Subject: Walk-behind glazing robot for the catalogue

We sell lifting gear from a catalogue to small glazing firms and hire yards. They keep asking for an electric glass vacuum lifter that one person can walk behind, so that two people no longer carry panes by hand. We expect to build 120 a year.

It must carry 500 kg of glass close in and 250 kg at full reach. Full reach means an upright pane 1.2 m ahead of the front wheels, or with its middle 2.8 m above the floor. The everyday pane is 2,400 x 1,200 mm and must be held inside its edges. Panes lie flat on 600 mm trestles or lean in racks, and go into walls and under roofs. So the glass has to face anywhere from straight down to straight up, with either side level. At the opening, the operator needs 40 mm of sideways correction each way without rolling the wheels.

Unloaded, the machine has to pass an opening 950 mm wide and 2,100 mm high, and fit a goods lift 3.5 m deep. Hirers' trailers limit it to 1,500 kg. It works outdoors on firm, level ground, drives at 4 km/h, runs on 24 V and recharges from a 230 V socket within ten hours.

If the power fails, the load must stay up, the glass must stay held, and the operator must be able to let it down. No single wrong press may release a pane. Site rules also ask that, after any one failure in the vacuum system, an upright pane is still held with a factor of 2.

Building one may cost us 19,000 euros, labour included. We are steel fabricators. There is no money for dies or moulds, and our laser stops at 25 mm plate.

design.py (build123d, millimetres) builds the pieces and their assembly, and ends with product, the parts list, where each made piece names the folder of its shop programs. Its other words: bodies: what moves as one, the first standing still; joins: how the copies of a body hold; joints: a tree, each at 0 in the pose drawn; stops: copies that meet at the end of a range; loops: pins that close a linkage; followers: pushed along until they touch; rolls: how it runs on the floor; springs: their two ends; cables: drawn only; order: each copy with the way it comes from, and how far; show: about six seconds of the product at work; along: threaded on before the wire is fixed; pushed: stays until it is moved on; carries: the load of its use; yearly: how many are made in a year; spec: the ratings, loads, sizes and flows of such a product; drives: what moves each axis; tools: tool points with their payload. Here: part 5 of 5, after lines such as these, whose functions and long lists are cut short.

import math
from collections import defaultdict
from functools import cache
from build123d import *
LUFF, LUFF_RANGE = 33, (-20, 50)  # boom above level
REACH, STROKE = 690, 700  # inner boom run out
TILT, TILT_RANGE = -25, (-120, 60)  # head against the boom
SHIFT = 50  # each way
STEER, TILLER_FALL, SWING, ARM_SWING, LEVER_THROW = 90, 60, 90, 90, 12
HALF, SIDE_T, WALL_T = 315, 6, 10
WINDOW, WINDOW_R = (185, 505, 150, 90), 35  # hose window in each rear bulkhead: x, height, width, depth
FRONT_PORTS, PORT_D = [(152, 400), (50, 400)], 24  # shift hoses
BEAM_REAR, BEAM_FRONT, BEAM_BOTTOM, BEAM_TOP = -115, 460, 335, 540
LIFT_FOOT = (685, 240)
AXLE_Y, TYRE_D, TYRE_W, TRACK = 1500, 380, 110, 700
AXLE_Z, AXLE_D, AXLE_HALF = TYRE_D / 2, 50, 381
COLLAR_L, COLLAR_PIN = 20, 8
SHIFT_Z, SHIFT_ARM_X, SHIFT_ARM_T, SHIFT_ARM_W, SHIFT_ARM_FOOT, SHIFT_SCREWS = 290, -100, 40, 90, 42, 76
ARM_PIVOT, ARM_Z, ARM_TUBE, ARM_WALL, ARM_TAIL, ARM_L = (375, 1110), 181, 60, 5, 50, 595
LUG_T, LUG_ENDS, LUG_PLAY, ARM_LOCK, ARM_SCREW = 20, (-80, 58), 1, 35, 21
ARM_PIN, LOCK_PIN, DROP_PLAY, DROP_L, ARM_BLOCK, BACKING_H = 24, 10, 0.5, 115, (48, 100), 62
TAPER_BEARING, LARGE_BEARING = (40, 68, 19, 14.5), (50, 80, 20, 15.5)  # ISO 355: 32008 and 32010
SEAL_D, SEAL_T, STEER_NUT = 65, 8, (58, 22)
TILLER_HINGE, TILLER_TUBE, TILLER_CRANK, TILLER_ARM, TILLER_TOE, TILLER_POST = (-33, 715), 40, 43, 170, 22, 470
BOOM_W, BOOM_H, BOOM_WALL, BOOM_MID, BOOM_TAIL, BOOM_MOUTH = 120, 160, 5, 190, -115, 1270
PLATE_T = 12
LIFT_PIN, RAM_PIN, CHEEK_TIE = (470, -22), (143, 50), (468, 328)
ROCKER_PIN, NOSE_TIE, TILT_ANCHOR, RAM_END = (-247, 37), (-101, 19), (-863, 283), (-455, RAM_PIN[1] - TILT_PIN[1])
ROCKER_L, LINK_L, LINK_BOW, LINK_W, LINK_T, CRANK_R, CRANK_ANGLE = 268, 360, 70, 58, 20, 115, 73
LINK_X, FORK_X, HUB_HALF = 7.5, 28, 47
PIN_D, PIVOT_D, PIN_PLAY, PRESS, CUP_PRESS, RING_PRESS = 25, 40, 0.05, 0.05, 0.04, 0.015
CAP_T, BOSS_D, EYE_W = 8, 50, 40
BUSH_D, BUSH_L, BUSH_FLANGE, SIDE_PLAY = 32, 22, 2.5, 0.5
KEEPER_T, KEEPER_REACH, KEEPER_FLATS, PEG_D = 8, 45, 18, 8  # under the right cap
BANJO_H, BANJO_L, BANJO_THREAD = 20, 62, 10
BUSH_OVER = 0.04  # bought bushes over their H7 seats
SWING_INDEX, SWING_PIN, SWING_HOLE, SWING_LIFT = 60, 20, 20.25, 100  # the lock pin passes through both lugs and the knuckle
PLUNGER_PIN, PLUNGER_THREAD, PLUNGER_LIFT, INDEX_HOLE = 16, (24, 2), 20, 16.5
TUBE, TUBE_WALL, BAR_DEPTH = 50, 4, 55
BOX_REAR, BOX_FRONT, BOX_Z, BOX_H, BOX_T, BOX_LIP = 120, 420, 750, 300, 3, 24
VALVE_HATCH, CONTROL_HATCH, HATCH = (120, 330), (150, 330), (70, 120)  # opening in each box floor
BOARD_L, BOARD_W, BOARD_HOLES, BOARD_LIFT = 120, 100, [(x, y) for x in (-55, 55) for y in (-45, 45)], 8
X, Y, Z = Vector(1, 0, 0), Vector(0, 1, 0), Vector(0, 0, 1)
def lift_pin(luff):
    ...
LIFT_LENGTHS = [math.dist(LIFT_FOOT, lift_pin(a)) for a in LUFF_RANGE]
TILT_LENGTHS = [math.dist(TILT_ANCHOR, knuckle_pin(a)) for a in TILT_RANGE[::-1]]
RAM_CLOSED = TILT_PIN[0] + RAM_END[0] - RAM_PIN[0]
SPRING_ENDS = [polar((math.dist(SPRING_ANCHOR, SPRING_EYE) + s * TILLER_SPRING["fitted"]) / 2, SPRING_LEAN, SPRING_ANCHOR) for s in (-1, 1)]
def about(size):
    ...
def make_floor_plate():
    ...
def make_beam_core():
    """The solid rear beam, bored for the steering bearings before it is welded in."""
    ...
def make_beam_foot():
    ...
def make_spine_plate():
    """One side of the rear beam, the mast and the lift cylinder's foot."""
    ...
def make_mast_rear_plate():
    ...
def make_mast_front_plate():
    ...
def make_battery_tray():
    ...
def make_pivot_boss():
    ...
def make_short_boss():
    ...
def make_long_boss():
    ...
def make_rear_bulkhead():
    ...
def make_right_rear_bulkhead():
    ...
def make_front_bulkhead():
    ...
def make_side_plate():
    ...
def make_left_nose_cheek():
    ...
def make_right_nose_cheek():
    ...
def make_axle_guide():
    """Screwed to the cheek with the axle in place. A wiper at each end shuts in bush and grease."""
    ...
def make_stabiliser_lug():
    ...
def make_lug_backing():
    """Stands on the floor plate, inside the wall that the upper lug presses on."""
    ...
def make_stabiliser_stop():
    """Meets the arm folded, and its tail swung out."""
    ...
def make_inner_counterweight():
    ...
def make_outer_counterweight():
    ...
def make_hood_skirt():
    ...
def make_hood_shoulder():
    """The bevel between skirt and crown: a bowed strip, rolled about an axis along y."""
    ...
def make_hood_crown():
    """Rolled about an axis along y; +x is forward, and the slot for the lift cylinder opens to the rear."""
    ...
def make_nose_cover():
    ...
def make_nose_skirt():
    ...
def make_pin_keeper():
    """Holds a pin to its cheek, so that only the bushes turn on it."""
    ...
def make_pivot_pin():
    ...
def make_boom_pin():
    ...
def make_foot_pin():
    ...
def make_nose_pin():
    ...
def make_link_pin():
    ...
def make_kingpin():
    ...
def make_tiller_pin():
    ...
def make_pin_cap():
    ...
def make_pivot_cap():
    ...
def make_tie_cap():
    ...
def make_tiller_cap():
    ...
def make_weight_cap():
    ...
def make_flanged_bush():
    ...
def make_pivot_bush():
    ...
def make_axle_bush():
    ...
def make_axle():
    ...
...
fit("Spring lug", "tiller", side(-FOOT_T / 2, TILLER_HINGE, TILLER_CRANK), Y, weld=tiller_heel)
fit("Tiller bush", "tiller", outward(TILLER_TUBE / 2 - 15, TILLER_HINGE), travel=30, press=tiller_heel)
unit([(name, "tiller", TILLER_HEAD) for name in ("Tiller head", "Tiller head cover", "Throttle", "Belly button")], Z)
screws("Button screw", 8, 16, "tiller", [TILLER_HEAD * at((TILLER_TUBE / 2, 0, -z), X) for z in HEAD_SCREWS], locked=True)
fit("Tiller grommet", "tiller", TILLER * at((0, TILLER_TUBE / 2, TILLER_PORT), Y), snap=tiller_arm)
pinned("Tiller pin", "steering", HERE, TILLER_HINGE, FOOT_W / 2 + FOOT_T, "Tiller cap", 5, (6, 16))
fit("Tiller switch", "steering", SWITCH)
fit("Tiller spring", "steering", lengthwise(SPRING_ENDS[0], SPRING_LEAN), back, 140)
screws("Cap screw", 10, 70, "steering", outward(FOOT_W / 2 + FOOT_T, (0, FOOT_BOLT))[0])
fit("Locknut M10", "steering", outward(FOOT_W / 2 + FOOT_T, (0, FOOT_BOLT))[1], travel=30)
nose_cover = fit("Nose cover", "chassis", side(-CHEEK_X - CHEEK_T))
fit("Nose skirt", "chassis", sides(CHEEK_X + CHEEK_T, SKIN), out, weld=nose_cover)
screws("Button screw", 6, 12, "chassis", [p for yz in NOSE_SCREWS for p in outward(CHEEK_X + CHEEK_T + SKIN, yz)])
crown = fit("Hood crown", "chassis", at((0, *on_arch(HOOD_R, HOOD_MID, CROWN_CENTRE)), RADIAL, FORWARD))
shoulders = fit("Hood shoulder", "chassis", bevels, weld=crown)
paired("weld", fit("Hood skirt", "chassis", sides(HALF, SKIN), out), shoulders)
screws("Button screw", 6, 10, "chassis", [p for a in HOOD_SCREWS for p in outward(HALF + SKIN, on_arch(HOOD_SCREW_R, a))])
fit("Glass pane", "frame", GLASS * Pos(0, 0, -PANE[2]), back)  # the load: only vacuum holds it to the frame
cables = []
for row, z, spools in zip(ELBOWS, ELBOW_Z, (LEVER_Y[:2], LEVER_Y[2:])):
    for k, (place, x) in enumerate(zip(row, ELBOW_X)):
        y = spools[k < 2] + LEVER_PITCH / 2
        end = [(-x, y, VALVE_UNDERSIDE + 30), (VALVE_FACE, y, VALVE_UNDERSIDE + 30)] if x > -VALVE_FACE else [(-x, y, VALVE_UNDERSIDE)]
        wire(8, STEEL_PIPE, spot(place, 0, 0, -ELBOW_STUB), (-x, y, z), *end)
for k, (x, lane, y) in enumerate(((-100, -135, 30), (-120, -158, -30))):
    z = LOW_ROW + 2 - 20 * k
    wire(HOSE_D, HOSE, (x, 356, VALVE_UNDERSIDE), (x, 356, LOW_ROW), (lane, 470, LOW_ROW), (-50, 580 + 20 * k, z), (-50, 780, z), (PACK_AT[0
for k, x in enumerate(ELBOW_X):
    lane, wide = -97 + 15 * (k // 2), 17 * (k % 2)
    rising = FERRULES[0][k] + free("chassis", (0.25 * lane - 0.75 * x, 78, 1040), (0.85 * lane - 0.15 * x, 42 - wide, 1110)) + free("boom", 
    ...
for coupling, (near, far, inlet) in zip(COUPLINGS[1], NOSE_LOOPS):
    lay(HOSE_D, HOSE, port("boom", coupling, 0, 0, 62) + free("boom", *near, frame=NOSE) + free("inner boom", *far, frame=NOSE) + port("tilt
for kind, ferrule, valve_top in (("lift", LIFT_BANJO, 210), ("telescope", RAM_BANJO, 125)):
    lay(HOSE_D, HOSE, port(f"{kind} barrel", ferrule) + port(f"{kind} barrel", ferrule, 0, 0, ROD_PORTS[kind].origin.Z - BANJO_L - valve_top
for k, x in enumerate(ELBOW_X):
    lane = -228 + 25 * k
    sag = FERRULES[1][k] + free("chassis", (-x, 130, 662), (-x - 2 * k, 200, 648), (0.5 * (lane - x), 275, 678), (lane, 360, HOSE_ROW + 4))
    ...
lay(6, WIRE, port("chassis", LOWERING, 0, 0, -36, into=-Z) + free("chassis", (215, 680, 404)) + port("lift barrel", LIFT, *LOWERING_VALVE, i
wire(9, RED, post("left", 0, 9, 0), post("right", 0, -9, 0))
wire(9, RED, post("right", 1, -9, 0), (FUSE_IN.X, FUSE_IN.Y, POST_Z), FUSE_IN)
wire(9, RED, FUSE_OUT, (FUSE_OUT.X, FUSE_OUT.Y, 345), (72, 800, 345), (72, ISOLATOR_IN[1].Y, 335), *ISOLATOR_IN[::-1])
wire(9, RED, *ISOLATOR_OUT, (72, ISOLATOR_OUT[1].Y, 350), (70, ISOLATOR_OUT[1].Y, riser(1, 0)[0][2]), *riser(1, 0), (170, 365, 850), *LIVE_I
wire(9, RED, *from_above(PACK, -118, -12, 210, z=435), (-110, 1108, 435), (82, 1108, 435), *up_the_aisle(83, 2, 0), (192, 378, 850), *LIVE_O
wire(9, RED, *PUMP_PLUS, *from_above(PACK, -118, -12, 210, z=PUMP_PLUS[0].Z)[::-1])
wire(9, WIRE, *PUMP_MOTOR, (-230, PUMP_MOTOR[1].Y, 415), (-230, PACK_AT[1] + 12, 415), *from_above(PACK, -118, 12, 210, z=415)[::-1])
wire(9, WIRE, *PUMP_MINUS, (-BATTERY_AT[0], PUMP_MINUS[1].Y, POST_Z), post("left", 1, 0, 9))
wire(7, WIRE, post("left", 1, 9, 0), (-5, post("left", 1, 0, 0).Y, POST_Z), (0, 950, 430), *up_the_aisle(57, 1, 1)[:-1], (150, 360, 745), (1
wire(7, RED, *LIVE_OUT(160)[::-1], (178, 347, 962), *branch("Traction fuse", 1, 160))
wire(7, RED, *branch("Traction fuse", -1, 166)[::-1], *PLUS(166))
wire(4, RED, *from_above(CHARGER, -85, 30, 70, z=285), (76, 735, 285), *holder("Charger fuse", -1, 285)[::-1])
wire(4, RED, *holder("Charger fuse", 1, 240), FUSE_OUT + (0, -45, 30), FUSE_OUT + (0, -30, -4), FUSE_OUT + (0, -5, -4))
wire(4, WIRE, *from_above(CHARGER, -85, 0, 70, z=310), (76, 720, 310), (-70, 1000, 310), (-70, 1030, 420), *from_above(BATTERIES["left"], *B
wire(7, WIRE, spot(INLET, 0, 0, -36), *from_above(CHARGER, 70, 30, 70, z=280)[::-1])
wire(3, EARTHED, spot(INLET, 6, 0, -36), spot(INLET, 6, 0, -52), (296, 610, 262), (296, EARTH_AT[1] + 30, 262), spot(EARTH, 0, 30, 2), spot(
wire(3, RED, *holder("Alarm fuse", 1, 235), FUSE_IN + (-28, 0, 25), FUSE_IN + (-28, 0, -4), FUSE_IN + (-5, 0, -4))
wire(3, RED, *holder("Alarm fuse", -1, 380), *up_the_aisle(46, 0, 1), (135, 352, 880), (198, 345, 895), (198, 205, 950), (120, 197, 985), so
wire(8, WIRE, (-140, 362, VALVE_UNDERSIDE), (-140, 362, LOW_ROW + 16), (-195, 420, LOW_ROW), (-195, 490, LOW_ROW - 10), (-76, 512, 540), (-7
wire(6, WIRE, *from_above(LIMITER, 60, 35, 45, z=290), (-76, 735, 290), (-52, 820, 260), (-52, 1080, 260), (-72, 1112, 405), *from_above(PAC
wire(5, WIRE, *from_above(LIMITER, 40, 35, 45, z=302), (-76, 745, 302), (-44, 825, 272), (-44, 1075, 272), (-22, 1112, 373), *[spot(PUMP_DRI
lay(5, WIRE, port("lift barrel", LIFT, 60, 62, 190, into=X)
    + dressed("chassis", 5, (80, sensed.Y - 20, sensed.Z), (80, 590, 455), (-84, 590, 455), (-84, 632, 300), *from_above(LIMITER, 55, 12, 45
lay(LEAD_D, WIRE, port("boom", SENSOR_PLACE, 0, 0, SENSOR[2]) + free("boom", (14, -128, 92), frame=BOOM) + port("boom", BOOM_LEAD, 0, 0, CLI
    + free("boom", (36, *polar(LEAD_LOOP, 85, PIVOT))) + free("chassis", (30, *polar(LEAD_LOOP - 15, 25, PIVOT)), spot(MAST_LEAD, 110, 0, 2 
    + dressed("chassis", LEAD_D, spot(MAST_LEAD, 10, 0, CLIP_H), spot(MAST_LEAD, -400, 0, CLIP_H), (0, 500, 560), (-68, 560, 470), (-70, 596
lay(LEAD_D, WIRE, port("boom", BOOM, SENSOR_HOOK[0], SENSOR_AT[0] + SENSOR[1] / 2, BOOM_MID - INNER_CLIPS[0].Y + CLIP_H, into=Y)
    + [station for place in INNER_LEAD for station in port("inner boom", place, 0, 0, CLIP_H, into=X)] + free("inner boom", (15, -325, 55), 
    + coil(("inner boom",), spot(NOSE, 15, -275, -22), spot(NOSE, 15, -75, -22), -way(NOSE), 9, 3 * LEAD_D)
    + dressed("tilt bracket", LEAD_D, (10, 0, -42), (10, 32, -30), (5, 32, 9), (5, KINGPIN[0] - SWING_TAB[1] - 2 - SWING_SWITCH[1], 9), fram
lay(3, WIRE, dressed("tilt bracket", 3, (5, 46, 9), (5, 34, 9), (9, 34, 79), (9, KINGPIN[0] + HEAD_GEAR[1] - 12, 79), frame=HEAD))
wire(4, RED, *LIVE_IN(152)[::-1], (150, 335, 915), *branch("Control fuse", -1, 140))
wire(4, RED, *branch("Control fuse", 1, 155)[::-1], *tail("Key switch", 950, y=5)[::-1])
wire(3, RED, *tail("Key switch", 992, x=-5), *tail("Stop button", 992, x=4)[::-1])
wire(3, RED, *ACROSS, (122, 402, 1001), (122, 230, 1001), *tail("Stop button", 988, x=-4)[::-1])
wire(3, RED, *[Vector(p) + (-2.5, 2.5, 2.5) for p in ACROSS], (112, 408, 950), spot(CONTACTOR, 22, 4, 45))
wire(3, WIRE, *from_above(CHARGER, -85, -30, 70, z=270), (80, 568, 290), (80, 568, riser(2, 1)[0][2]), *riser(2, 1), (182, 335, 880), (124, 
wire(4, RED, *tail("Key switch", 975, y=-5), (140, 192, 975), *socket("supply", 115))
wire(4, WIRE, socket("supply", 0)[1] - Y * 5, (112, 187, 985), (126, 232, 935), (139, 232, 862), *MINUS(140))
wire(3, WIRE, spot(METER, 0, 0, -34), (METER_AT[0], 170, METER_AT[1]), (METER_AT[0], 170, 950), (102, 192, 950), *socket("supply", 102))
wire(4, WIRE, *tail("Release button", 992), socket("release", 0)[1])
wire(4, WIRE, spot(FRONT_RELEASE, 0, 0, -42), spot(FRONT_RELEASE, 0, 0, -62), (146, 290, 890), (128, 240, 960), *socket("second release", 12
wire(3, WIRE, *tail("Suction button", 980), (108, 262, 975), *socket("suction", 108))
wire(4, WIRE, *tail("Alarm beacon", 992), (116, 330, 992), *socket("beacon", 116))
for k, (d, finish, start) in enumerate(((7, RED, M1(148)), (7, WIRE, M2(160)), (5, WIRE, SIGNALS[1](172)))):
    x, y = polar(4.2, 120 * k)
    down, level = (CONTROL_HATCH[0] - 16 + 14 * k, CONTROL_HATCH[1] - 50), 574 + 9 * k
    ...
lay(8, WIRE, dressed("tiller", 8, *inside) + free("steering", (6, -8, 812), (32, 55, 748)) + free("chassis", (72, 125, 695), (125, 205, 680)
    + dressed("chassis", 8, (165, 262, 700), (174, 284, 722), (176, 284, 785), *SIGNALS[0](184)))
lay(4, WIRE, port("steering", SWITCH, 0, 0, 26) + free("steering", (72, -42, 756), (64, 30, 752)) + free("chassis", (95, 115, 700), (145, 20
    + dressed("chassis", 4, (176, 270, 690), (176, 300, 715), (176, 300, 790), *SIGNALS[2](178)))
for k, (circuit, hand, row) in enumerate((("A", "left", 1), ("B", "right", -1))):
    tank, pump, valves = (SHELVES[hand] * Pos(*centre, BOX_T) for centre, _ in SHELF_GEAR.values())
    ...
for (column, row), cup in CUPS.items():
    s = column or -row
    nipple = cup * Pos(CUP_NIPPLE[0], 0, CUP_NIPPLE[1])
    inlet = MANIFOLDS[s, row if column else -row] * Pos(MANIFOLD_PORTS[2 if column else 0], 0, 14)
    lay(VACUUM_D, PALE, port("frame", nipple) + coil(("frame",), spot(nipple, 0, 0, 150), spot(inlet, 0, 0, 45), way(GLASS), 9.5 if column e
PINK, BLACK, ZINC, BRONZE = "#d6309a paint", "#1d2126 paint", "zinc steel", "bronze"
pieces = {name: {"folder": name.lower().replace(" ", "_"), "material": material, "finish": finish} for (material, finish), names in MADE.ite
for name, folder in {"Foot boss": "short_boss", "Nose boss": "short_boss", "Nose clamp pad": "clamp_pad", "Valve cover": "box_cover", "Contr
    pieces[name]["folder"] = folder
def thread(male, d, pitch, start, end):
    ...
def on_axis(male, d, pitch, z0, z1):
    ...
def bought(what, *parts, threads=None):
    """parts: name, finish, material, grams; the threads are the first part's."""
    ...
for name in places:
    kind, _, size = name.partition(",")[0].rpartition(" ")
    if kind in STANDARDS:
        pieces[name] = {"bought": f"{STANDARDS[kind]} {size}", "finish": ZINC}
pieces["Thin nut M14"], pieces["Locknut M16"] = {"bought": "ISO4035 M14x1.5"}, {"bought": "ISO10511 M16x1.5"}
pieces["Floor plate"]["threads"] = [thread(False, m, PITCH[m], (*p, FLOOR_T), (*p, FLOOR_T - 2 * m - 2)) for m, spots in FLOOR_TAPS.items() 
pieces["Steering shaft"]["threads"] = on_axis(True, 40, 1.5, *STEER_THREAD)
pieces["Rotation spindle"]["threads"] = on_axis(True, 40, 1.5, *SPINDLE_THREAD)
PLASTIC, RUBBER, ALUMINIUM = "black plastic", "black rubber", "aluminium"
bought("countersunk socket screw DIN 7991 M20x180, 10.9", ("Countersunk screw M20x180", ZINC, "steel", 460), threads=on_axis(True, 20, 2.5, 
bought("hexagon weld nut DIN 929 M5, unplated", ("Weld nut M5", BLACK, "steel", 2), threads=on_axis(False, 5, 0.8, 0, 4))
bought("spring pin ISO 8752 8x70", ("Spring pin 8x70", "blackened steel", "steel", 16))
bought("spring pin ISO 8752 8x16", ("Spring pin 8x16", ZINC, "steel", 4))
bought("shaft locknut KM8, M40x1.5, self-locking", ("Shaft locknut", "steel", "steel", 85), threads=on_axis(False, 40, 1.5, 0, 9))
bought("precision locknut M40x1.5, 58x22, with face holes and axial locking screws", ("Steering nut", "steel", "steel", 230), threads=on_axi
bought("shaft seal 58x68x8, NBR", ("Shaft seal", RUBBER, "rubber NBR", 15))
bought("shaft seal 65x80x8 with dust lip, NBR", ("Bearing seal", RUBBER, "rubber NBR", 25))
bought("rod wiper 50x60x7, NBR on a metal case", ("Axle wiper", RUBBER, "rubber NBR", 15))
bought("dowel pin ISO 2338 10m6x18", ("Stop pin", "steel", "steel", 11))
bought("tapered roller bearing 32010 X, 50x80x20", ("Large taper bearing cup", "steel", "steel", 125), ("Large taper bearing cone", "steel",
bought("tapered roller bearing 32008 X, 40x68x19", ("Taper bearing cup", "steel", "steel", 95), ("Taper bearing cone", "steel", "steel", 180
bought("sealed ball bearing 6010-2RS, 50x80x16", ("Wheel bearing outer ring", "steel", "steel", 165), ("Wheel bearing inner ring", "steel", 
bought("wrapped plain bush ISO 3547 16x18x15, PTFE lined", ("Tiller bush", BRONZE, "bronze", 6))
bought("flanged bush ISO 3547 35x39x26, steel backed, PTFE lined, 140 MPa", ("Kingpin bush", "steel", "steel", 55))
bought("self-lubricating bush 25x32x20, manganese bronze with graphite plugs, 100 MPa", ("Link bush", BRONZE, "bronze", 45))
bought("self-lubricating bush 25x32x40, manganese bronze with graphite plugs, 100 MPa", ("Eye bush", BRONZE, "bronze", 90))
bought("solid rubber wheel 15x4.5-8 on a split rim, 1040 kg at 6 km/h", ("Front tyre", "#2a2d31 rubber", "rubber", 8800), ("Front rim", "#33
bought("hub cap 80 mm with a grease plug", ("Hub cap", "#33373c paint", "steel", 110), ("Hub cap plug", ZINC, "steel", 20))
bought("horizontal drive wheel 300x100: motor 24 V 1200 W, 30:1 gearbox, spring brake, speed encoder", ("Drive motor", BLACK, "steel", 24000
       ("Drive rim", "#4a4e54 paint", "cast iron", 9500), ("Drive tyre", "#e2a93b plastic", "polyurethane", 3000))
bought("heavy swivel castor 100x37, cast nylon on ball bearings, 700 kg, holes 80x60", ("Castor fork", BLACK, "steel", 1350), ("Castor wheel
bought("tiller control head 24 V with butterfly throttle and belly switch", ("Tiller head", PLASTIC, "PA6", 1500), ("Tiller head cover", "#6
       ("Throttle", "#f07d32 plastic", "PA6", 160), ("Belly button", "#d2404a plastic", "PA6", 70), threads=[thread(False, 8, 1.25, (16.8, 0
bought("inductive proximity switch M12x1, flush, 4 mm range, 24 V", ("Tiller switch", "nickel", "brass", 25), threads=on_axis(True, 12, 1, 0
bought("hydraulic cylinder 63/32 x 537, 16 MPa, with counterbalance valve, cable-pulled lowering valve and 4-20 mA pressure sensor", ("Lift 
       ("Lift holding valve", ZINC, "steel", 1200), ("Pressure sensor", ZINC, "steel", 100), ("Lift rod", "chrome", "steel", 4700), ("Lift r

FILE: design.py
bought("hydraulic cylinder 40/28 x 700, 16 MPa, with double holding valve", ("Telescope barrel", BLACK, "steel", 7000), ("Telescope holding valve", ZINC, "steel", 650), ("Telescope rod", "chrome", "steel", 4800))
bought("hydraulic cylinder 70/32 x 317, 16 MPa, with double holding valve", ("Tilt barrel", BLACK, "steel", 7100), ("Tilt holding valve", ZINC, "steel", 900), ("Tilt rod", "chrome", "steel", 3500))
for kind, seat in ROD_PORTS.items():
    pieces[f"{kind.title()} barrel"]["threads"] = [thread(False, 14, 1.5, seat.origin, seat.origin - seat.z_dir * (BANJO_THREAD + 1))]
bought("banjo hose fitting with hollow screw M14x1.5", ("Banjo fitting", ZINC, "steel", 140), threads=on_axis(True, 14, 1.5, 0, -BANJO_THREAD))
bought("wrapped plain bush ISO 3547 25x28x14, steel backed, PTFE lined, 140 MPa", ("Tilt rod bush", "steel", "steel", 14))
bought("hydraulic cylinder 40/22 x 100, 16 MPa, rear flange", ("Shift barrel", BLACK, "steel", 1750), ("Shift rod", "chrome", "steel", 740),
       threads=[thread(False, 10, 1.5, (x, 0, 0), (x, 0, 15)) for x in about(SHIFT_SCREWS)])
pieces["Shift rod"]["threads"] = on_axis(True, 16, 1.5, SHIFT_ARM_T + 24, SHIFT_ARM_T - 6)
bought("four-spool monoblock lever valve, 10 l/min fine-metering spools, spring centred, with relief valve and a switch for each way of each spool", ("Valve bank", "#3a3d42 paint", "cast iron", 8600), ("Valve lever", ZINC, "steel", 90), ("Lever knob", PLASTIC, "PA6", 8))
bought("hydraulic power pack 24 V 2000 W, 5.5 l/min, 16 MPa, 6 l tank, with start contactor and 5 A control fuse", ("Pump block", ALUMINIUM, "aluminium", 4500), ("Pump motor", BLACK, "steel", 8500), ("Oil tank", BLACK, "steel", 8000))
bought("bulkhead elbow M14x1.5 with hose ferrule", ("Bulkhead elbow", ZINC, "steel", 170), threads=on_axis(True, 14, 1.5, 0, -ELBOW_STUB))
bought("bulkhead elbow M14x1.5 with hose ferrule and capped test point", ("Test elbow", ZINC, "steel", 240), threads=on_axis(True, 14, 1.5, 0, -ELBOW_STUB))
bought("union nut with cutting ring, ISO 8434-1 8L", ("Union nut", ZINC, "steel", 17), threads=on_axis(False, 14, 1.5, -UNION_SOCKET, 0))
bought("pump motor speed controller 24 V 150 A, with a 0-5 V speed input", ("Pump controller", ALUMINIUM, "aluminium", 900))
bought("load moment limiter 24 V, IP67, with sounder, inputs for sensors and spool switches, and outputs for the pump's contactor and speed", ("Load limiter", ALUMINIUM, "aluminium", 700))
bought("cable reel with length and angle sensor, 1 m, four cores on slip rings, 24 V, 4-20 mA, IP67", ("Boom sensor", ALUMINIUM, "aluminium", 450))
bought("inclinometer 360 degrees, 24 V, 4-20 mA, IP67", ("Head inclinometer", ALUMINIUM, "aluminium", 45))
bought("flat inductive proximity switch 40x26x12, 4 mm range, 24 V, IP67", ("Swing switch", "nickel", "zinc", 50))
bought("push-in cable clip for a 5 mm lead and a 6.5 mm hole", ("Cable clip", PLASTIC, "PA6", 1))
bought("pull knob with return spring and 0.35 m Bowden cable, M22x1.5", ("Lowering knob", "red plastic", "PA6", 60), threads=on_axis(True, 22, 1.5, 0, -20))
bought("cutting-ring hose coupling 12L", ("Hose coupling", ZINC, "steel", 120))
bought("twin clamp DIN 3015-3 group 1, 8 mm, with steel cover plate", ("Tube clamp", PLASTIC, "PP", 40))
bought("spring index plunger M24x2, 16 mm hardened pin, with rest position", ("Index plunger", ZINC, "steel", 95), ("Index plunger pin", PINK, "steel", 150), threads=on_axis(True, *PLUNGER_THREAD, 0, -PLATE_T))
bought("ball lock pin 20x80 with L handle, hardened stainless steel, 400 kN in double shear", ("Swing lock pin", PINK, "steel", 370))
bought("hardened drop pin with head, 10x115", ("Lock pin", ZINC, "steel", 88))
bought("hardened drop pin with head, 24x115", ("Stabiliser pin", ZINC, "steel", 470))
bought("grease nipple DIN 71412 A, M6", ("Grease nipple", ZINC, "steel", 3), threads=on_axis(True, 6, 1, 0, -5))
bought("push-on protective cap 98 mm", ("Dust cap", PLASTIC, "LDPE", 15))
bought("square tube plug 50x50", ("Tube plug", "#d6309a plastic", "LDPE", 10))
bought("square tube plug 60x60", ("Arm plug", "#d6309a plastic", "LDPE", 15))
bought("vacuum suction cup 300 mm, silicone on a cast back", ("Suction cup", "#e4e2dc rubber", "silicone", 1300), ("Suction cup back", ALUMINIUM, "aluminium", 1250))
bought("vacuum manifold G1/4 with self-sealing push fittings for 8 mm tube, spare ports plugged", ("Vacuum manifold", ALUMINIUM, "aluminium", 170))
bought("vacuum reserve tank 1.2 l", ("Vacuum tank", BLACK, "steel", 1300))
bought("diaphragm vacuum pump 24 V 60 W, -0.85 bar, suppressed motor", ("Vacuum pump", "grey plastic", "aluminium", 1200))
bought("vacuum valve block with filter, check valve, 24 V release solenoid of 4 mm bore and three switches (-0.10, -0.60, -0.65 bar)", ("Vacuum valve block", ALUMINIUM, "aluminium", 500),
       threads=[thread(False, 12, 1.5, (0, 18, 36), (0, 18, 24))])
bought("water trap with float and clear bowl, M12x1.5", ("Water trap", "clear", "PA6", 30), threads=on_axis(True, 12, 1.5, 0, -10))
bought("vacuum gauge 52 mm, 0 to -1 bar", ("Vacuum gauge", "white plastic", "steel", 110), threads=on_axis(True, 52, 1.5, 0, -16))
bought("battery meter 52 mm, 24 V", ("Battery meter", "white plastic", "ABS", 80), threads=on_axis(True, 52, 1.5, 0, -16))
bought("deep-cycle lead battery 12 V 100 Ah", ("Battery", "#30343a plastic", "PP", 30000))
bought("battery charger 24 V 15 A, double insulated, with mains fuse and drive interlock contact", ("Charger", ALUMINIUM, "aluminium", 2600))
bought("battery isolator switch 24 V 250 A, lockable, 52 mm, IP67", ("Battery isolator", "red plastic", "PA6", 220), threads=on_axis(True, 52, 1.5, 0, -22))
bought("fuse 150 A in a covered holder", ("Main fuse", PLASTIC, "PA6", 160))
for name, what in (("Traction fuse", "bolt-down fuse 100 A"), ("Control fuse", "blade fuse 15 A"), ("Charger fuse", "blade fuse 20 A"), ("Alarm fuse", "blade fuse 2 A")):
    bought(f"{what} in a covered holder", (name, PLASTIC, "PA6", 40))
bought("ring terminal M6 with toothed washer", ("Earth tag", ZINC, "steel", 1))
bought("traction controller 24 V 200 A with brake output", ("Traction controller", PLASTIC, "ABS", 900))
bought("contactor 24 V 200 A", ("Main contactor", PLASTIC, "PA6", 450))
bought("hex spacer M3x8, male and female", ("Board spacer", "brass", "brass", 2), threads=on_axis(True, 3, 0.5, 0, -5) + on_axis(False, 3, 0.5, BOARD_LIFT, 2))
for name, what, finish in (("Stop button", "emergency stop button", "red plastic"), ("Key switch", "key switch", PLASTIC), ("Release button", "guarded push button with two make contacts", "blue plastic"),
                           ("Suction button", "push button", "green plastic"), ("Alarm beacon", "flashing buzzer", "orange plastic")):
    bought(f"{what} 22 mm, 24 V", (name, finish, "PA6", 40), threads=on_axis(True, 22, 1.5, 0, -14))
bought("capped charging inlet 22 mm, three poles, 10 A, IP67", ("Charging inlet", "blue plastic", "PA6", 35), threads=on_axis(True, 22, 1.5, 0, -20))
bought("panel nut M22x1.5", ("Panel nut M22", PLASTIC, "PA6", 3), threads=on_axis(False, 22, 1.5, 0, 6))
bought("panel nut M52x1.5", ("Panel nut M52", PLASTIC, "PA6", 9), threads=on_axis(False, 52, 1.5, 0, 8))
bought("self-adhesive foam gasket 3 mm, closed cell", ("Cover gasket", RUBBER, "EPDM foam", 8))
bought("edge grommet for a 70x120 opening", ("Hatch grommet", RUBBER, "rubber EPDM", 14))
bought("edge grommet for a 150x90 opening", ("Window grommet", RUBBER, "rubber EPDM", 25))
bought("grommet for a 24 mm hole", ("Port grommet", RUBBER, "rubber EPDM", 5))
bought("push-in cable bush for a 22 mm hole", ("Cable bush", RUBBER, "rubber EPDM", 3))
bought("grommet for a 16 mm hole", ("Box grommet", RUBBER, "rubber EPDM", 2))
bought("grommet for a 14 mm hole", ("Tiller grommet", RUBBER, "rubber EPDM", 2))
bought("glass pane 2400x1200x10", ("Glass pane", "clear", "glass", 72000))
pieces["Glass pane"]["prop"] = True


def joint(name, kind, on, moves, place, axis=X, span=None, **more):
    found = {"name": name, "type": kind, "on": on, "moves": moves, "at": list(place.position), "axis": list(way(place, axis)), **more}
    return {**found, "range": [round(v, 2) for v in span]} if span else found


def less(span, drawn):
    return [v - drawn for v in span]


def cylinder(name, on, place, length, lengths):
    """A barrel that rocks on its pin, and the rod that slides in it."""
    return [joint(f"{name} barrel", "hinge", on, f"{name} barrel", place), joint(f"{name} rod", "slide", f"{name} barrel", f"{name} rod", place * Pos(0, 0, length), Z, less(lengths, length))]


def loop(a, b, place):
    return {"between": [a, b], "at": list(place.position), "axis": [1, 0, 0]}


def stop(name, value, a, b):
    return {"joint": name, "at": round(value, 2), "between": [a, b]}


# Throttle, belly button, key, isolator, lowering knob and push buttons move inside their bought units, and have no joints here
# Each cup rocks on its bolt and gives 10 mm against its spring, and has no joint here
joints = [
    joint("steering", "hinge", "chassis", "steering", Pos(0, 0, BEAM_TOP - 100), Z, (-STEER, STEER), holds_by="hand"),
    joint("travel", "hinge", "steering", "drive wheel", WHEEL_CENTRE, -X),
    joint("tiller", "hinge", "steering", "tiller", Pos(0, *TILLER_HINGE), X, (0, TILLER_FALL), holds_by="hand"),
    joint("shift", "slide", "chassis", "axle", Pos(0, AXLE_Y, AXLE_Z), X, (-SHIFT, SHIFT)),
    joint("luff", "hinge", "chassis", "boom", BOOM, X, less(LUFF_RANGE, LUFF)),
    joint("telescope", "slide", "boom", "inner boom", TUBE_AXIS * Pos(0, 0, BOOM_MOUTH), Z, less((0, STROKE), REACH)),
    joint("tilt", "hinge", "inner boom", "tilt bracket", NOSE, X, less(TILT_RANGE, TILT)),
    joint("swing", "hinge", "tilt bracket", "swing", KING, Z, (-SWING, SWING), after={"swing lock": SWING_LIFT}, holds_by=[swing_lock[0], upper_lug[0]]),
    joint("rotation", "hinge", "swing", "frame", HUB, Z, (-180, 180), after={"rotation lock": PLUNGER_LIFT}, holds_by=[rotation_lock[1], centre_plate[0]]),
    joint("stop ring", "hinge", "frame", "stop ring", RING, Z, (-RING_SLIP, RING_SLIP)),
    joint("swing lock", "slide", "tilt bracket", "swing lock", SWING_LOCK, Z, (0, SWING_LIFT), comes_out=True),
    # The plunger's own spring holds its pin in
    joint("rotation lock", "slide", "swing", "rotation lock", ROTATION_PLUNGER, Z, (0, PLUNGER_LIFT), holds_by=rotation_lock),
    joint("rocker", "hinge", "inner boom", "rocker", ROCKER),
    joint("links", "hinge", "rocker", "links", LINK),
    *cylinder("lift", "chassis", LIFT, math.dist(LIFT_FOOT, lift_pin(LUFF)), LIFT_LENGTHS),
    *cylinder("telescope", "boom", RAM, RAM_CLOSED + REACH, (RAM_CLOSED, RAM_CLOSED + STROKE)),
    *cylinder("tilt", "inner boom", TILTER, math.dist(TILT_ANCHOR, KNUCKLE), TILT_LENGTHS),
    # Each lever is centred by its spool's spring, inside the bought valve
    *[joint(name, "hinge", "chassis", name, place, Y, (-LEVER_THROW, LEVER_THROW), holds_by=[valve[0], lever]) for name, place, lever in zip(LEVER_NAMES, LEVERS, valve[1:])],
]
stops = [
    *[stop("steering", a, steer_flange[0], steer_stop[0]) for a in (-STEER, STEER)],
    *[stop("rotation", a, stop_ring[0], plate_pin[0]) for a in (-180, 180)],
    *[stop("stop ring", a, stop_ring[0], plate_pin[0]) for a in (-RING_SLIP, RING_SLIP)],
    *[stop("tiller", a, tiller_heel[0], tiller_stop[0]) for a in (0, TILLER_FALL)],
]
for hand, s in HANDS.items():
    pivot = Pos(s * ARM_PIVOT[0], ARM_PIVOT[1], ARM_Z)
    joints += [
        joint(f"{hand} wheel", "hinge", "axle", f"{hand} wheel", Pos(s * TRACK / 2, AXLE_Y, AXLE_Z), -X),
        joint(f"{hand} lock pin", "slide", "chassis", f"{hand} lock pin", pivot * Pos(0, ARM_LOCK), Z, (0, DROP_L + 5), loose=True),
        # Only the arm's swing is a joint: it also comes off its two pins to be turned over, and its castor swivels
        joint(f"{hand} stabiliser", "hinge", "chassis", f"{hand} stabiliser", pivot, s * Z, (0, ARM_SWING), holds_by=[arm_locks[hand][0], arms[hand][0]]),
        joint(f"{hand} castor", "hinge", f"{hand} stabiliser", f"{hand} castor", castors[hand] * Pos(CASTOR_AXLE)),
    ]
    stops += [stop(f"{hand} stabiliser", a, arms[hand][0], arm_stops[hand][0]) for a in (0, ARM_SWING)]

# Rated at 14 MPa, peak at the relief valve's 16 MPa; speeds as the pump controller is set, with luff level and tilt in mid range
# A cylinder's brake is its holding valve, that of the side shift its closed spool
# Luff is rated with the boom level: at 50 degrees it gives 15,800 N m, where the load asks 9,500
# The telescope is rated pushing: it pulls 9,000 N, where the load asks 6,200
# Tilt is rated from -75 to 50 degrees: at its two ends it gives 1,330 and 2,550 N m, where the load asks 1,110 and 1,850
drives = [
    {"joint": "travel", "by": [drive[0], drive[2]], "rated": 135, "peak": 400, "speed": 424, "brake": True},
    {"joint": "shift", "by": shift_cylinder, "rated": 12000, "peak": 14000, "speed": 15, "brake": True},
    {"joint": "luff", "by": lift_cylinder[:2], "rated": 20000, "peak": 23000, "speed": 3.5, "brake": True},
    {"joint": "telescope", "by": telescope_cylinder[::2], "rated": 17500, "peak": 20000, "speed": 45, "brake": True},
    {"joint": "tilt", "by": tilt_cylinder[::2], "rated": 3300, "peak": 3800, "speed": 8, "brake": True},
]

if __name__ == "__main__":
    assembly = Compound(children=[
        *[place * make_floor_plate() for place in places["Floor plate"]],  # Floor plate
        *[place * make_beam_foot() for place in places["Beam foot"]],  # Beam foot
        *[place * make_beam_core() for place in places["Beam core"]],  # Beam core
        *[place * make_spine_plate() for place in places["Spine plate"]],  # Spine plate
        *[place * make_short_boss() for place in places["Foot boss"]],  # Foot boss
        *[place * make_pivot_boss() for place in places["Pivot boss"]],  # Pivot boss
        *[place * make_mast_rear_plate() for place in places["Mast rear plate"]],  # Mast rear plate
        *[place * make_mast_front_plate() for place in places["Mast front plate"]],  # Mast front plate
        *[place * make_rear_bulkhead() for place in places["Rear bulkhead"]],  # Rear bulkhead
        *[place * make_right_rear_bulkhead() for place in places["Right rear bulkhead"]],  # Right rear bulkhead
        *[place * make_battery_tray() for place in places["Battery tray"]],  # Battery tray
        *[place * make_front_bulkhead() for place in places["Front bulkhead"]],  # Front bulkhead
        *[place * make_side_plate() for place in places["Side plate"]],  # Side plate
        *[place * make_left_nose_cheek() for place in places["Left nose cheek"]],  # Left nose cheek
        *[place * make_right_nose_cheek() for place in places["Right nose cheek"]],  # Right nose cheek
        *[place * make_stabiliser_stop() for place in places["Stabiliser stop"]],  # Stabiliser stop
        *[place * make_stabiliser_lug() for place in places["Stabiliser lug"]],  # Stabiliser lug
        *[place * make_lug_backing() for place in places["Lug backing"]],  # Lug backing
        *[place * edge_grommet(WINDOW[2:], WINDOW_R, WALL_T) for place in places["Window grommet"]],  # Window grommet
        *[place * grommet(PORT_D, WALL_T, 15) for place in places["Port grommet"]],  # Port grommet
        *[place * cable_bush() for place in places["Cable bush"]],  # Cable bush
        *[place * cable_clip() for place in places["Cable clip"]],  # Cable clip
        *[place * make_pivot_bush() for place in places["Pivot bush"]],  # Pivot bush
        *[place * grease_nipple() for place in places["Grease nipple"]],  # Grease nipple
        *[place * shift_barrel() for place in places["Shift barrel"]],  # Shift barrel
        *[place * shift_rod() for place in places["Shift rod"]],  # Shift rod
        *[place * make_shift_arm() for place in places["Shift arm"]],  # Shift arm
        *[place * locknut(16) for place in places["Locknut M16"]],  # Locknut M16
        *[place * countersunk_screw(10, 35) for place in places["Countersunk screw M10x35, thread lock"]],  # Countersunk screw M10x35, thread lock
        *[place * make_axle_guide() for place in places["Axle guide"]],  # Axle guide
        *[place * make_axle_bush() for place in places["Axle bush"]],  # Axle bush
        *[place * axle_wiper() for place in places["Axle wiper"]],  # Axle wiper
        *[place * make_axle() for place in places["Axle"]],  # Axle
        *[place * cap_screw(12, 90) for place in places["Cap screw M12x90, thread lock"]],  # Cap screw M12x90, thread lock
        *[place * make_axle_collar() for place in places["Axle collar"]],  # Axle collar
        *[place * ring(5, COLLAR_PIN, 70) for place in places["Spring pin 8x70"]],  # Spring pin 8x70
        *[place * make_wheel_hub() for place in places["Wheel hub"]],  # Wheel hub
        *[place * wheel_bearing_outer_ring() for place in places["Wheel bearing outer ring"]],  # Wheel bearing outer ring
        *[place * wheel_bearing_inner_ring() for place in places["Wheel bearing inner ring"]],  # Wheel bearing inner ring
        *[place * make_bearing_spacer() for place in places["Bearing spacer"]],  # Bearing spacer
        *[place * make_pivot_cap() for place in places["Pivot cap"]],  # Pivot cap
        *[place * countersunk_screw(10, 25) for place in places["Countersunk screw M10x25, thread lock"]],  # Countersunk screw M10x25, thread lock
        *[place * front_tyre() for place in places["Front tyre"]],  # Front tyre
        *[place * front_rim() for place in places["Front rim"]],  # Front rim
        *[place * ring(13, 24, WASHER_T) for place in places["Washer M12"]],  # Washer M12
        *[place * hex_bolt(12, 25) for place in places["Hex bolt M12x25, thread lock"]],  # Hex bolt M12x25, thread lock
        *[place * hub_cap() for place in places["Hub cap"]],  # Hub cap
        *[place * hub_cap_plug() for place in places["Hub cap plug"]],  # Hub cap plug
        *[place * cap_screw(12, 16) for place in places["Cap screw M12x16, thread lock"]],  # Cap screw M12x16, thread lock
        *[place * taper_cup(LARGE_BEARING) for place in places["Large taper bearing cup"]],  # Large taper bearing cup
        *[place * taper_cone(LARGE_BEARING) for place in places["Large taper bearing cone"]],  # Large taper bearing cone
        *[place * ring(SEAL_D, LARGE_BEARING[1], SEAL_T) for place in places["Bearing seal"]],  # Bearing seal
        *[place * make_steering_flange() for place in places["Steering flange"]],  # Steering flange
        *[place * make_steering_shaft() for place in places["Steering shaft"]],  # Steering shaft
        *[place * make_steering_stem() for place in places["Steering stem"]],  # Steering stem
        *[place * drive_motor() for place in places["Drive motor"]],  # Drive motor
        *[place * drive_brake() for place in places["Drive brake"]],  # Drive brake
        *[place * drive_rim() for place in places["Drive rim"]],  # Drive rim
        *[place * drive_tyre() for place in places["Drive tyre"]],  # Drive tyre
        *[place * cap_screw(10, 25) for place in places["Cap screw M10x25, thread lock"]],  # Cap screw M10x25, thread lock
        *[place * taper_cup(TAPER_BEARING) for place in places["Taper bearing cup"]],  # Taper bearing cup
        *[place * taper_cone(TAPER_BEARING) for place in places["Taper bearing cone"]],  # Taper bearing cone
        *[place * steering_nut() for place in places["Steering nut"]],  # Steering nut
        *[place * ring(STEER_NUT[0], TAPER_BEARING[1], SEAL_T) for place in places["Shaft seal"]],  # Shaft seal
        *[place * make_inner_counterweight() for place in places["Inner counterweight"]],  # Inner counterweight
        *[place * make_outer_counterweight() for place in places["Outer counterweight"]],  # Outer counterweight
        *[place * make_weight_cap() for place in places["Weight cap"]],  # Weight cap
        *[place * countersunk_screw(20, 180) for place in places["Countersunk screw M20x180"]],  # Countersunk screw M20x180
        *[place * make_stabiliser_arm() for place in places["Stabiliser arm"]],  # Stabiliser arm
        *[place * make_stabiliser_block() for place in places["Stabiliser block"]],  # Stabiliser block
        *[place * make_castor_pad() for place in places["Castor pad"]],  # Castor pad
        *[place * tube_plug(TUBE, TUBE_WALL) for place in places["Tube plug"]],  # Tube plug
        *[place * tube_plug(ARM_TUBE, ARM_WALL) for place in places["Arm plug"]],  # Arm plug
        *[place * castor_fork() for place in places["Castor fork"]],  # Castor fork
        *[place * castor_wheel() for place in places["Castor wheel"]],  # Castor wheel
        *[place * hex_bolt(8, 16) for place in places["Hex bolt M8x16, thread lock"]],  # Hex bolt M8x16, thread lock
        *[place * locknut(8) for place in places["Locknut M8"]],  # Locknut M8
        *[place * drop_pin(ARM_PIN) for place in places["Stabiliser pin"]],  # Stabiliser pin
        *[place * drop_pin(LOCK_PIN) for place in places["Lock pin"]],  # Lock pin
        *[place * lift_barrel() for place in places["Lift barrel"]],  # Lift barrel
        *[place * lift_rod() for place in places["Lift rod"]],  # Lift rod
        *[place * lift_rod_eye() for place in places["Lift rod eye"]],  # Lift rod eye
        *[place * lift_valve() for place in places["Lift holding valve"]],  # Lift holding valve
        *[place * pressure_sensor() for place in places["Pressure sensor"]],  # Pressure sensor
        *[place * ring(PIN_D, BUSH_D + BUSH_OVER, EYE_W) for place in places["Eye bush"]],  # Eye bush
        *[place * banjo_fitting() for place in places["Banjo fitting"]],  # Banjo fitting
        *[place * make_foot_pin() for place in places["Foot pin"]],  # Foot pin
        *[place * ring(5, PEG_D, 2 * KEEPER_T) for place in places["Spring pin 8x16"]],  # Spring pin 8x16
        *[place * make_pin_keeper() for place in places["Pin keeper"]],  # Pin keeper
        *[place * make_pin_cap() for place in places["Pin cap"]],  # Pin cap
        *[place * pump_block() for place in places["Pump block"]],  # Pump block
        *[place * pump_motor() for place in places["Pump motor"]],  # Pump motor
        *[place * oil_tank() for place in places["Oil tank"]],  # Oil tank
        *[place * pump_controller() for place in places["Pump controller"]],  # Pump controller
        *[place * cap_screw(8, 20) for place in places["Cap screw M8x20, thread lock"]],  # Cap screw M8x20, thread lock
        *[place * charger() for place in places["Charger"]],  # Charger
        *[place * cap_screw(6, 16) for place in places["Cap screw M6x16, thread lock"]],  # Cap screw M6x16, thread lock
        *[place * load_limiter() for place in places["Load limiter"]],  # Load limiter
        *[place * main_fuse() for place in places["Main fuse"]],  # Main fuse
        *[place * fuse_holder() for place in places["Charger fuse"]],  # Charger fuse
        *[place * fuse_holder() for place in places["Alarm fuse"]],  # Alarm fuse
        *[place * cap_screw(5, 10) for place in places["Cap screw M5x10, thread lock"]],  # Cap screw M5x10, thread lock
        *[place * ring(6.4, 12, 1.6) for place in places["Earth tag"]],  # Earth tag
        *[place * cap_screw(6, 12) for place in places["Cap screw M6x12"]],  # Cap screw M6x12
        *[place * charging_inlet() for place in places["Charging inlet"]],  # Charging inlet
        *[place * battery_isolator() for place in places["Battery isolator"]],  # Battery isolator
        *[place * lowering_knob() for place in places["Lowering knob"]],  # Lowering knob
        *[place * ring(22, 30, 6) for place in places["Panel nut M22"]],  # Panel nut M22
        *[place * battery() for place in places["Battery"]],  # Battery
        *[place * threaded_rod(8, 250) for place in places["Tie rod M8x250"]],  # Tie rod M8x250
        *[place * make_battery_clamp() for place in places["Battery clamp"]],  # Battery clamp
        *[place * make_vacuum_shelf() for place in places["Vacuum shelf"]],  # Vacuum shelf
        *[place * vacuum_tank() for place in places["Vacuum tank"]],  # Vacuum tank
        *[place * cap_screw(5, 16) for place in places["Cap screw M5x16"]],  # Cap screw M5x16
        *[place * locknut(5) for place in places["Locknut M5"]],  # Locknut M5
        *[place * vacuum_pump() for place in places["Vacuum pump"]],  # Vacuum pump
        *[place * vacuum_valve_block() for place in places["Vacuum valve block"]],  # Vacuum valve block
        *[place * water_trap() for place in places["Water trap"]],  # Water trap
        *[place * hex_bolt(8, 20) for place in places["Hex bolt M8x20"]],  # Hex bolt M8x20
        *[place * make_valve_box() for place in places["Valve box"]],  # Valve box
        *[place * thin_nut(5, 9, 4) for place in places["Weld nut M5"]],  # Weld nut M5
        *[place * make_valve_box_floor() for place in places["Valve box floor"]],  # Valve box floor
        *[place * make_valve_box_top() for place in places["Valve box top"]],  # Valve box top
        *[place * edge_grommet(HATCH, 15, BOX_T) for place in places["Hatch grommet"]],  # Hatch grommet
        *[place * bulkhead_elbow() for place in places["Bulkhead elbow"]],  # Bulkhead elbow
        *[place * test_elbow() for place in places["Test elbow"]],  # Test elbow
        *[place * thin_nut(14, 21, 7) for place in places["Thin nut M14"]],  # Thin nut M14
        *[place * union_nut() for place in places["Union nut"]],  # Union nut
        *[place * dial() for place in places["Vacuum gauge"]],  # Vacuum gauge
        *[place * cap_screw(8, 12) for place in places["Cap screw M8x12, thread lock"]],  # Cap screw M8x12, thread lock
        *[place * valve_bank() for place in places["Valve bank"]],  # Valve bank
        *[place * valve_lever() for place in places["Valve lever"]],  # Valve lever
        *[place * lever_knob() for place in places["Lever knob"]],  # Lever knob
        *[place * cap_screw(8, 35) for place in places["Cap screw M8x35, thread lock"]],  # Cap screw M8x35, thread lock
        *[place * make_box_cover() for place in places["Valve cover"]],  # Valve cover
        *[place * button_screw(5, 12) for place in places["Button screw M5x12"]],  # Button screw M5x12
        *[place * make_control_box() for place in places["Control box"]],  # Control box
        *[place * make_control_box_floor() for place in places["Control box floor"]],  # Control box floor
        *[place * make_control_box_top() for place in places["Control box top"]],  # Control box top
        *[place * make_gear_plate() for place in places["Gear plate"]],  # Gear plate
        *[place * traction_controller() for place in places["Traction controller"]],  # Traction controller
        *[place * cap_screw(5, 10) for place in places["Cap screw M5x10"]],  # Cap screw M5x10
        *[place * main_contactor() for place in places["Main contactor"]],  # Main contactor
        *[place * fuse_holder() for place in places["Control fuse"]],  # Control fuse
        *[place * fuse_holder() for place in places["Traction fuse"]],  # Traction fuse
        *[place * board_spacer() for place in places["Board spacer"]],  # Board spacer
        *[place * make_vacuum_board() for place in places["Vacuum board"]],  # Vacuum board
        *[place * cap_screw(3, 6) for place in places["Cap screw M3x6"]],  # Cap screw M3x6
        *[place * dial() for place in places["Battery meter"]],  # Battery meter
        *[place * ring(52, 60, 8) for place in places["Panel nut M52"]],  # Panel nut M52
        *[place * stop_button() for place in places["Stop button"]],  # Stop button
        *[place * push_button() for place in places["Suction button"]],  # Suction button
        *[place * key_switch() for place in places["Key switch"]],  # Key switch
        *[place * push_button() for place in places["Release button"]],  # Release button
        *[place * alarm_beacon() for place in places["Alarm beacon"]],  # Alarm beacon
        *[place * grommet(16, BOX_T, 10) for place in places["Box grommet"]],  # Box grommet
        *[place * make_box_cover() for place in places["Control cover"]],  # Control cover
        *[place * cover_gasket() for place in places["Cover gasket"]],  # Cover gasket
        *[place * make_outer_boom() for place in places["Outer boom"]],  # Outer boom
        *[place * make_collar_top() for place in places["Collar top"]],  # Collar top
        *[place * make_collar_sill() for place in places["Collar sill"]],  # Collar sill
        *[place * make_collar_side() for place in places["Collar side"]],  # Collar side
        *[place * hex_bolt(10, 25) for place in places["Hex bolt M10x25"]],  # Hex bolt M10x25
        *[place * make_tail_side() for place in places["Tail side"]],  # Tail side
        *[place * make_sensor_shelf() for place in places["Sensor shelf"]],  # Sensor shelf
        *[place * make_tail_cap() for place in places["Tail cap"]],  # Tail cap
        *[place * make_pivot_cheek() for place in places["Pivot cheek"]],  # Pivot cheek
        *[place * make_long_boss() for place in places["Long boss"]],  # Long boss
        *[place * make_lift_cheek() for place in places["Lift cheek"]],  # Lift cheek
        *[place * make_cheek_tie() for place in places["Cheek tie"]],  # Cheek tie
        *[place * make_clamp_pad() for place in places["Clamp pad"]],  # Clamp pad
        *[place * make_inner_boom() for place in places["Inner boom"]],  # Inner boom
        *[place * make_boom_plug() for place in places["Boom plug"]],  # Boom plug
        *[place * make_nose_plate() for place in places["Nose plate"]],  # Nose plate

        *[place * make_short_boss() for place in places["Nose boss"]],  # Nose boss
        *[place * make_nose_tie() for place in places["Nose tie"]],  # Nose tie
        *[place * make_clamp_pad() for place in places["Nose clamp pad"]],  # Nose clamp pad
        *[place * make_wear_button() for place in places["Wear button"]],  # Wear button
        *[place * make_wear_pad() for place in places["Wear pad"]],  # Wear pad
        *[place * hex_bolt(8, 20) for place in places["Hex bolt M8x20, thread lock"]],  # Hex bolt M8x20, thread lock
        *[place * hex_bolt(8, 28) for place in places["Hex bolt M8x28, thread lock"]],  # Hex bolt M8x28, thread lock
        *[place * boom_sensor() for place in places["Boom sensor"]],  # Boom sensor
        *[place * make_pipe_seat() for place in places["Pipe seat"]],  # Pipe seat
        *[place * countersunk_screw(8, 25) for place in places["Countersunk screw M8x25, thread lock"]],  # Countersunk screw M8x25, thread lock
        *[place * countersunk_screw(8, 35) for place in places["Countersunk screw M8x35, thread lock"]],  # Countersunk screw M8x35, thread lock
        *[place * make_pipe_clamp() for place in places["Pipe clamp"]],  # Pipe clamp
        *[place * cap_screw(6, 30) for place in places["Cap screw M6x30, thread lock"]],  # Cap screw M6x30, thread lock
        *[place * make_boom_pipe() for place in places["Boom pipe"]],  # Boom pipe
        *[place * hose_coupling() for place in places["Hose coupling"]],  # Hose coupling
        *[place * twin_clamp() for place in places["Tube clamp"]],  # Tube clamp
        *[place * cap_screw(6, 40) for place in places["Cap screw M6x40, thread lock"]],  # Cap screw M6x40, thread lock
        *[place * cap_screw(8, 30) for place in places["Cap screw M8x30, thread lock"]],  # Cap screw M8x30, thread lock
        *[place * telescope_barrel() for place in places["Telescope barrel"]],  # Telescope barrel
        *[place * telescope_valve() for place in places["Telescope holding valve"]],  # Telescope holding valve
        *[place * telescope_rod() for place in places["Telescope rod"]],  # Telescope rod
        *[place * make_boom_pin() for place in places["Boom pin"]],  # Boom pin
        *[place * make_nose_pin() for place in places["Nose pin"]],  # Nose pin
        *[place * make_pivot_pin() for place in places["Pivot pin"]],  # Pivot pin
        *[place * make_tie_cap() for place in places["Tie cap"]],  # Tie cap
        *[place * make_curved_link() for place in places["Curved link"]],  # Curved link
        *[place * make_link_tie() for place in places["Link tie"]],  # Link tie
        *[place * ring(PIN_D, BUSH_D + BUSH_OVER, LINK_T) for place in places["Link bush"]],  # Link bush
        *[place * make_link_hub() for place in places["Link hub"]],  # Link hub
        *[place * make_rocker_plate() for place in places["Rocker plate"]],  # Rocker plate
        *[place * make_flanged_bush() for place in places["Flanged bush"]],  # Flanged bush
        *[place * tilt_barrel() for place in places["Tilt barrel"]],  # Tilt barrel
        *[place * tilt_valve() for place in places["Tilt holding valve"]],  # Tilt holding valve
        *[place * tilt_rod() for place in places["Tilt rod"]],  # Tilt rod
        *[place * ring(PIN_D, TILT_BUSH_D + BUSH_OVER, 2 * (LINK_X - SIDE_PLAY)) for place in places["Tilt rod bush"]],  # Tilt rod bush
        *[place * make_link_pin() for place in places["Link pin"]],  # Link pin
        *[place * make_bracket_plate() for place in places["Bracket plate"]],  # Bracket plate
        *[place * make_swing_knuckle() for place in places["Swing knuckle"]],  # Swing knuckle
        *[place * kingpin_bush() for place in places["Kingpin bush"]],  # Kingpin bush
        *[place * head_inclinometer() for place in places["Head inclinometer"]],  # Head inclinometer
        *[place * swing_switch() for place in places["Swing switch"]],  # Swing switch
        *[place * cap_screw(5, 20) for place in places["Cap screw M5x20, thread lock"]],  # Cap screw M5x20, thread lock
        *[place * make_frame_rail() for place in places["Frame rail"]],  # Frame rail
        *[place * make_frame_upright() for place in places["Frame upright"]],  # Frame upright
        *[place * make_crush_sleeve() for place in places["Crush sleeve"]],  # Crush sleeve
        *[place * make_centre_plate() for place in places["Centre plate"]],  # Centre plate
        *[place * dowel_pin() for place in places["Stop pin"]],  # Stop pin
        *[place * make_rotation_hub() for place in places["Rotation hub"]],  # Rotation hub
        *[place * cap_screw(10, 22) for place in places["Cap screw M10x22, thread lock"]],  # Cap screw M10x22, thread lock
        *[place * make_stop_ring() for place in places["Stop ring"]],  # Stop ring
        *[place * make_rotation_plate() for place in places["Rotation plate"]],  # Rotation plate
        *[place * make_rotation_spindle() for place in places["Rotation spindle"]],  # Rotation spindle
        *[place * make_lower_swing_lug() for place in places["Lower swing lug"]],  # Lower swing lug
        *[place * make_upper_swing_lug() for place in places["Upper swing lug"]],  # Upper swing lug
        *[place * shaft_nut() for place in places["Shaft locknut"]],  # Shaft locknut
        *[place * dust_cap() for place in places["Dust cap"]],  # Dust cap
        *[place * vacuum_manifold() for place in places["Vacuum manifold"]],  # Vacuum manifold
        *[place * cap_screw(6, 25) for place in places["Cap screw M6x25"]],  # Cap screw M6x25
        *[place * make_middle_crossbar() for place in places["Middle crossbar"]],  # Middle crossbar
        *[place * cup_pad() for place in places["Suction cup"]],  # Suction cup
        *[place * cup_back() for place in places["Suction cup back"]],  # Suction cup back
        *[place * make_cup_spring() for place in places["Cup spring"]],  # Cup spring
        *[place * cap_screw(10, 85) for place in places["Cap screw M10x85"]],  # Cap screw M10x85
        *[place * locknut(10) for place in places["Locknut M10"]],  # Locknut M10
        *[place * hex_bolt(10, 110) for place in places["Hex bolt M10x110, thread lock"]],  # Hex bolt M10x110, thread lock
        *[place * make_outer_crossbar() for place in places["Outer crossbar"]],  # Outer crossbar
        *[place * make_clamp_plate() for place in places["Clamp plate"]],  # Clamp plate
        *[place * hex_bolt(8, 130) for place in places["Hex bolt M8x130"]],  # Hex bolt M8x130
        *[place * make_kingpin() for place in places["Kingpin"]],  # Kingpin
        *[place * plunger_body() for place in places["Index plunger"]],  # Index plunger
        *[place * plunger_pin() for place in places["Index plunger pin"]],  # Index plunger pin
        *[place * swing_lock_pin() for place in places["Swing lock pin"]],  # Swing lock pin
        *[place * make_tiller_block() for place in places["Tiller block"]],  # Tiller block
        *[place * make_tiller_cheek() for place in places["Tiller cheek"]],  # Tiller cheek
        *[place * make_spring_anchor() for place in places["Spring anchor"]],  # Spring anchor
        *[place * make_tiller_stop() for place in places["Tiller stop"]],  # Tiller stop
        *[place * make_switch_cover() for place in places["Switch cover"]],  # Switch cover
        *[place * button_screw(5, 8) for place in places["Button screw M5x8, thread lock"]],  # Button screw M5x8, thread lock
        *[place * make_tiller_heel() for place in places["Tiller heel"]],  # Tiller heel
        *[place * make_tiller_arm() for place in places["Tiller arm"]],  # Tiller arm
        *[place * make_tiller_post() for place in places["Tiller post"]],  # Tiller post
        *[place * make_spring_lug() for place in places["Spring lug"]],  # Spring lug
        *[place * ring(16, 18 + BUSH_OVER, 15) for place in places["Tiller bush"]],  # Tiller bush
        *[place * tiller_head() for place in places["Tiller head"]],  # Tiller head
        *[place * tiller_head_cover() for place in places["Tiller head cover"]],  # Tiller head cover
        *[place * throttle() for place in places["Throttle"]],  # Throttle
        *[place * belly_button() for place in places["Belly button"]],  # Belly button
        *[place * button_screw(8, 16) for place in places["Button screw M8x16, thread lock"]],  # Button screw M8x16, thread lock
        *[place * grommet(14, 3, 9) for place in places["Tiller grommet"]],  # Tiller grommet
        *[place * make_tiller_pin() for place in places["Tiller pin"]],  # Tiller pin
        *[place * make_tiller_cap() for place in places["Tiller cap"]],  # Tiller cap
        *[place * countersunk_screw(6, 16) for place in places["Countersunk screw M6x16, thread lock"]],  # Countersunk screw M6x16, thread lock
        *[place * tiller_switch() for place in places["Tiller switch"]],  # Tiller switch
        *[place * make_tiller_spring() for place in places["Tiller spring"]],  # Tiller spring
        *[place * cap_screw(10, 70) for place in places["Cap screw M10x70"]],  # Cap screw M10x70
        *[place * make_nose_cover() for place in places["Nose cover"]],  # Nose cover
        *[place * make_nose_skirt() for place in places["Nose skirt"]],  # Nose skirt
        *[place * button_screw(6, 12) for place in places["Button screw M6x12"]],  # Button screw M6x12
        *[place * make_hood_crown() for place in places["Hood crown"]],  # Hood crown
        *[place * make_hood_shoulder() for place in places["Hood shoulder"]],  # Hood shoulder
        *[place * make_hood_skirt() for place in places["Hood skirt"]],  # Hood skirt
        *[place * button_screw(6, 10) for place in places["Button screw M6x10"]],  # Button screw M6x10
        *[place * glass_pane() for place in places["Glass pane"]],  # Glass pane
    ])

product = {
    "name": "Electric glass vacuum lifter (glazing robot), 500 kg",
    "yearly": 120,
    "pieces": pieces,
    "bodies": dict(bodies),
    "joins": joins,
    "joints": joints,
    "stops": stops,
    "loops": [
        loop("lift rod", "boom", BOOM * Pos(0, *LIFT_PIN)),
        loop("telescope rod", "inner boom", NOSE * Pos(0, *RAM_END)),
        loop("links", "tilt bracket", NOSE * Pos(0, *CRANK)),
        loop("tilt rod", "rocker", NOSE * Pos(0, *KNUCKLE)),
    ],
    "followers": [{"joint": "stop ring", "between": [stop_ring[0], disc_pin[0]], "pushed": True}],
    "springs": [{"copy": "Tiller spring-1", "from": ["steering", [0, *SPRING_ENDS[0]]], "to": ["tiller", [0, *SPRING_ENDS[1]]]}],
    "rolls": {"along": [0, 1, 0], "wheels": [["travel", drive[3]], *[[f"{hand} wheel", tyres[hand]] for hand in HANDS]], "driven_by": "travel"},
    "drives": drives,
    "tools": [{"on": cups[0], "at": list(GLASS.position), "payload_kg": 500}],  # with the boom in; run out, as it stands here, it carries 250 kg
    "carries": [{"on": cups, "newtons": 2450}],
    "cables": cables,
    "order": order,
    "show": [
        {"move": {"luff": -LUFF, "tilt": -TILT, "telescope": -REACH}, "seconds": 1.5},
        {"move": {"travel": 240, "tiller": 35}, "seconds": 1},
        {"move": {"swing lock": SWING_LIFT, "rotation lock": PLUNGER_LIFT, "tiller": 0}, "seconds": 0.3},
        {"move": {"luff": -10, "tilt": 2, "telescope": 0, "swing": 25, "rotation": 90}, "seconds": 1.5},
        {"move": {"swing": 0, "shift": SHIFT}, "seconds": 0.7},
        {"move": {"swing lock": 0, "rotation lock": 0}, "seconds": 0.3},
        {"move": {"luff": 17, "tilt": 65}, "seconds": 1.3},
    ],
    "spec": {
        "grams": 1300000, "volts": 24, "watts": 3200, "use": "outdoor",
        "flows": [{"of": "oil", "bar": 160, "in": list(spot(rear, 0, 0, 55)), "out": list(spot(front, 0, 0, 55)), "bore": 6} for rear, front in zip(*COUPLINGS)],
    },
}
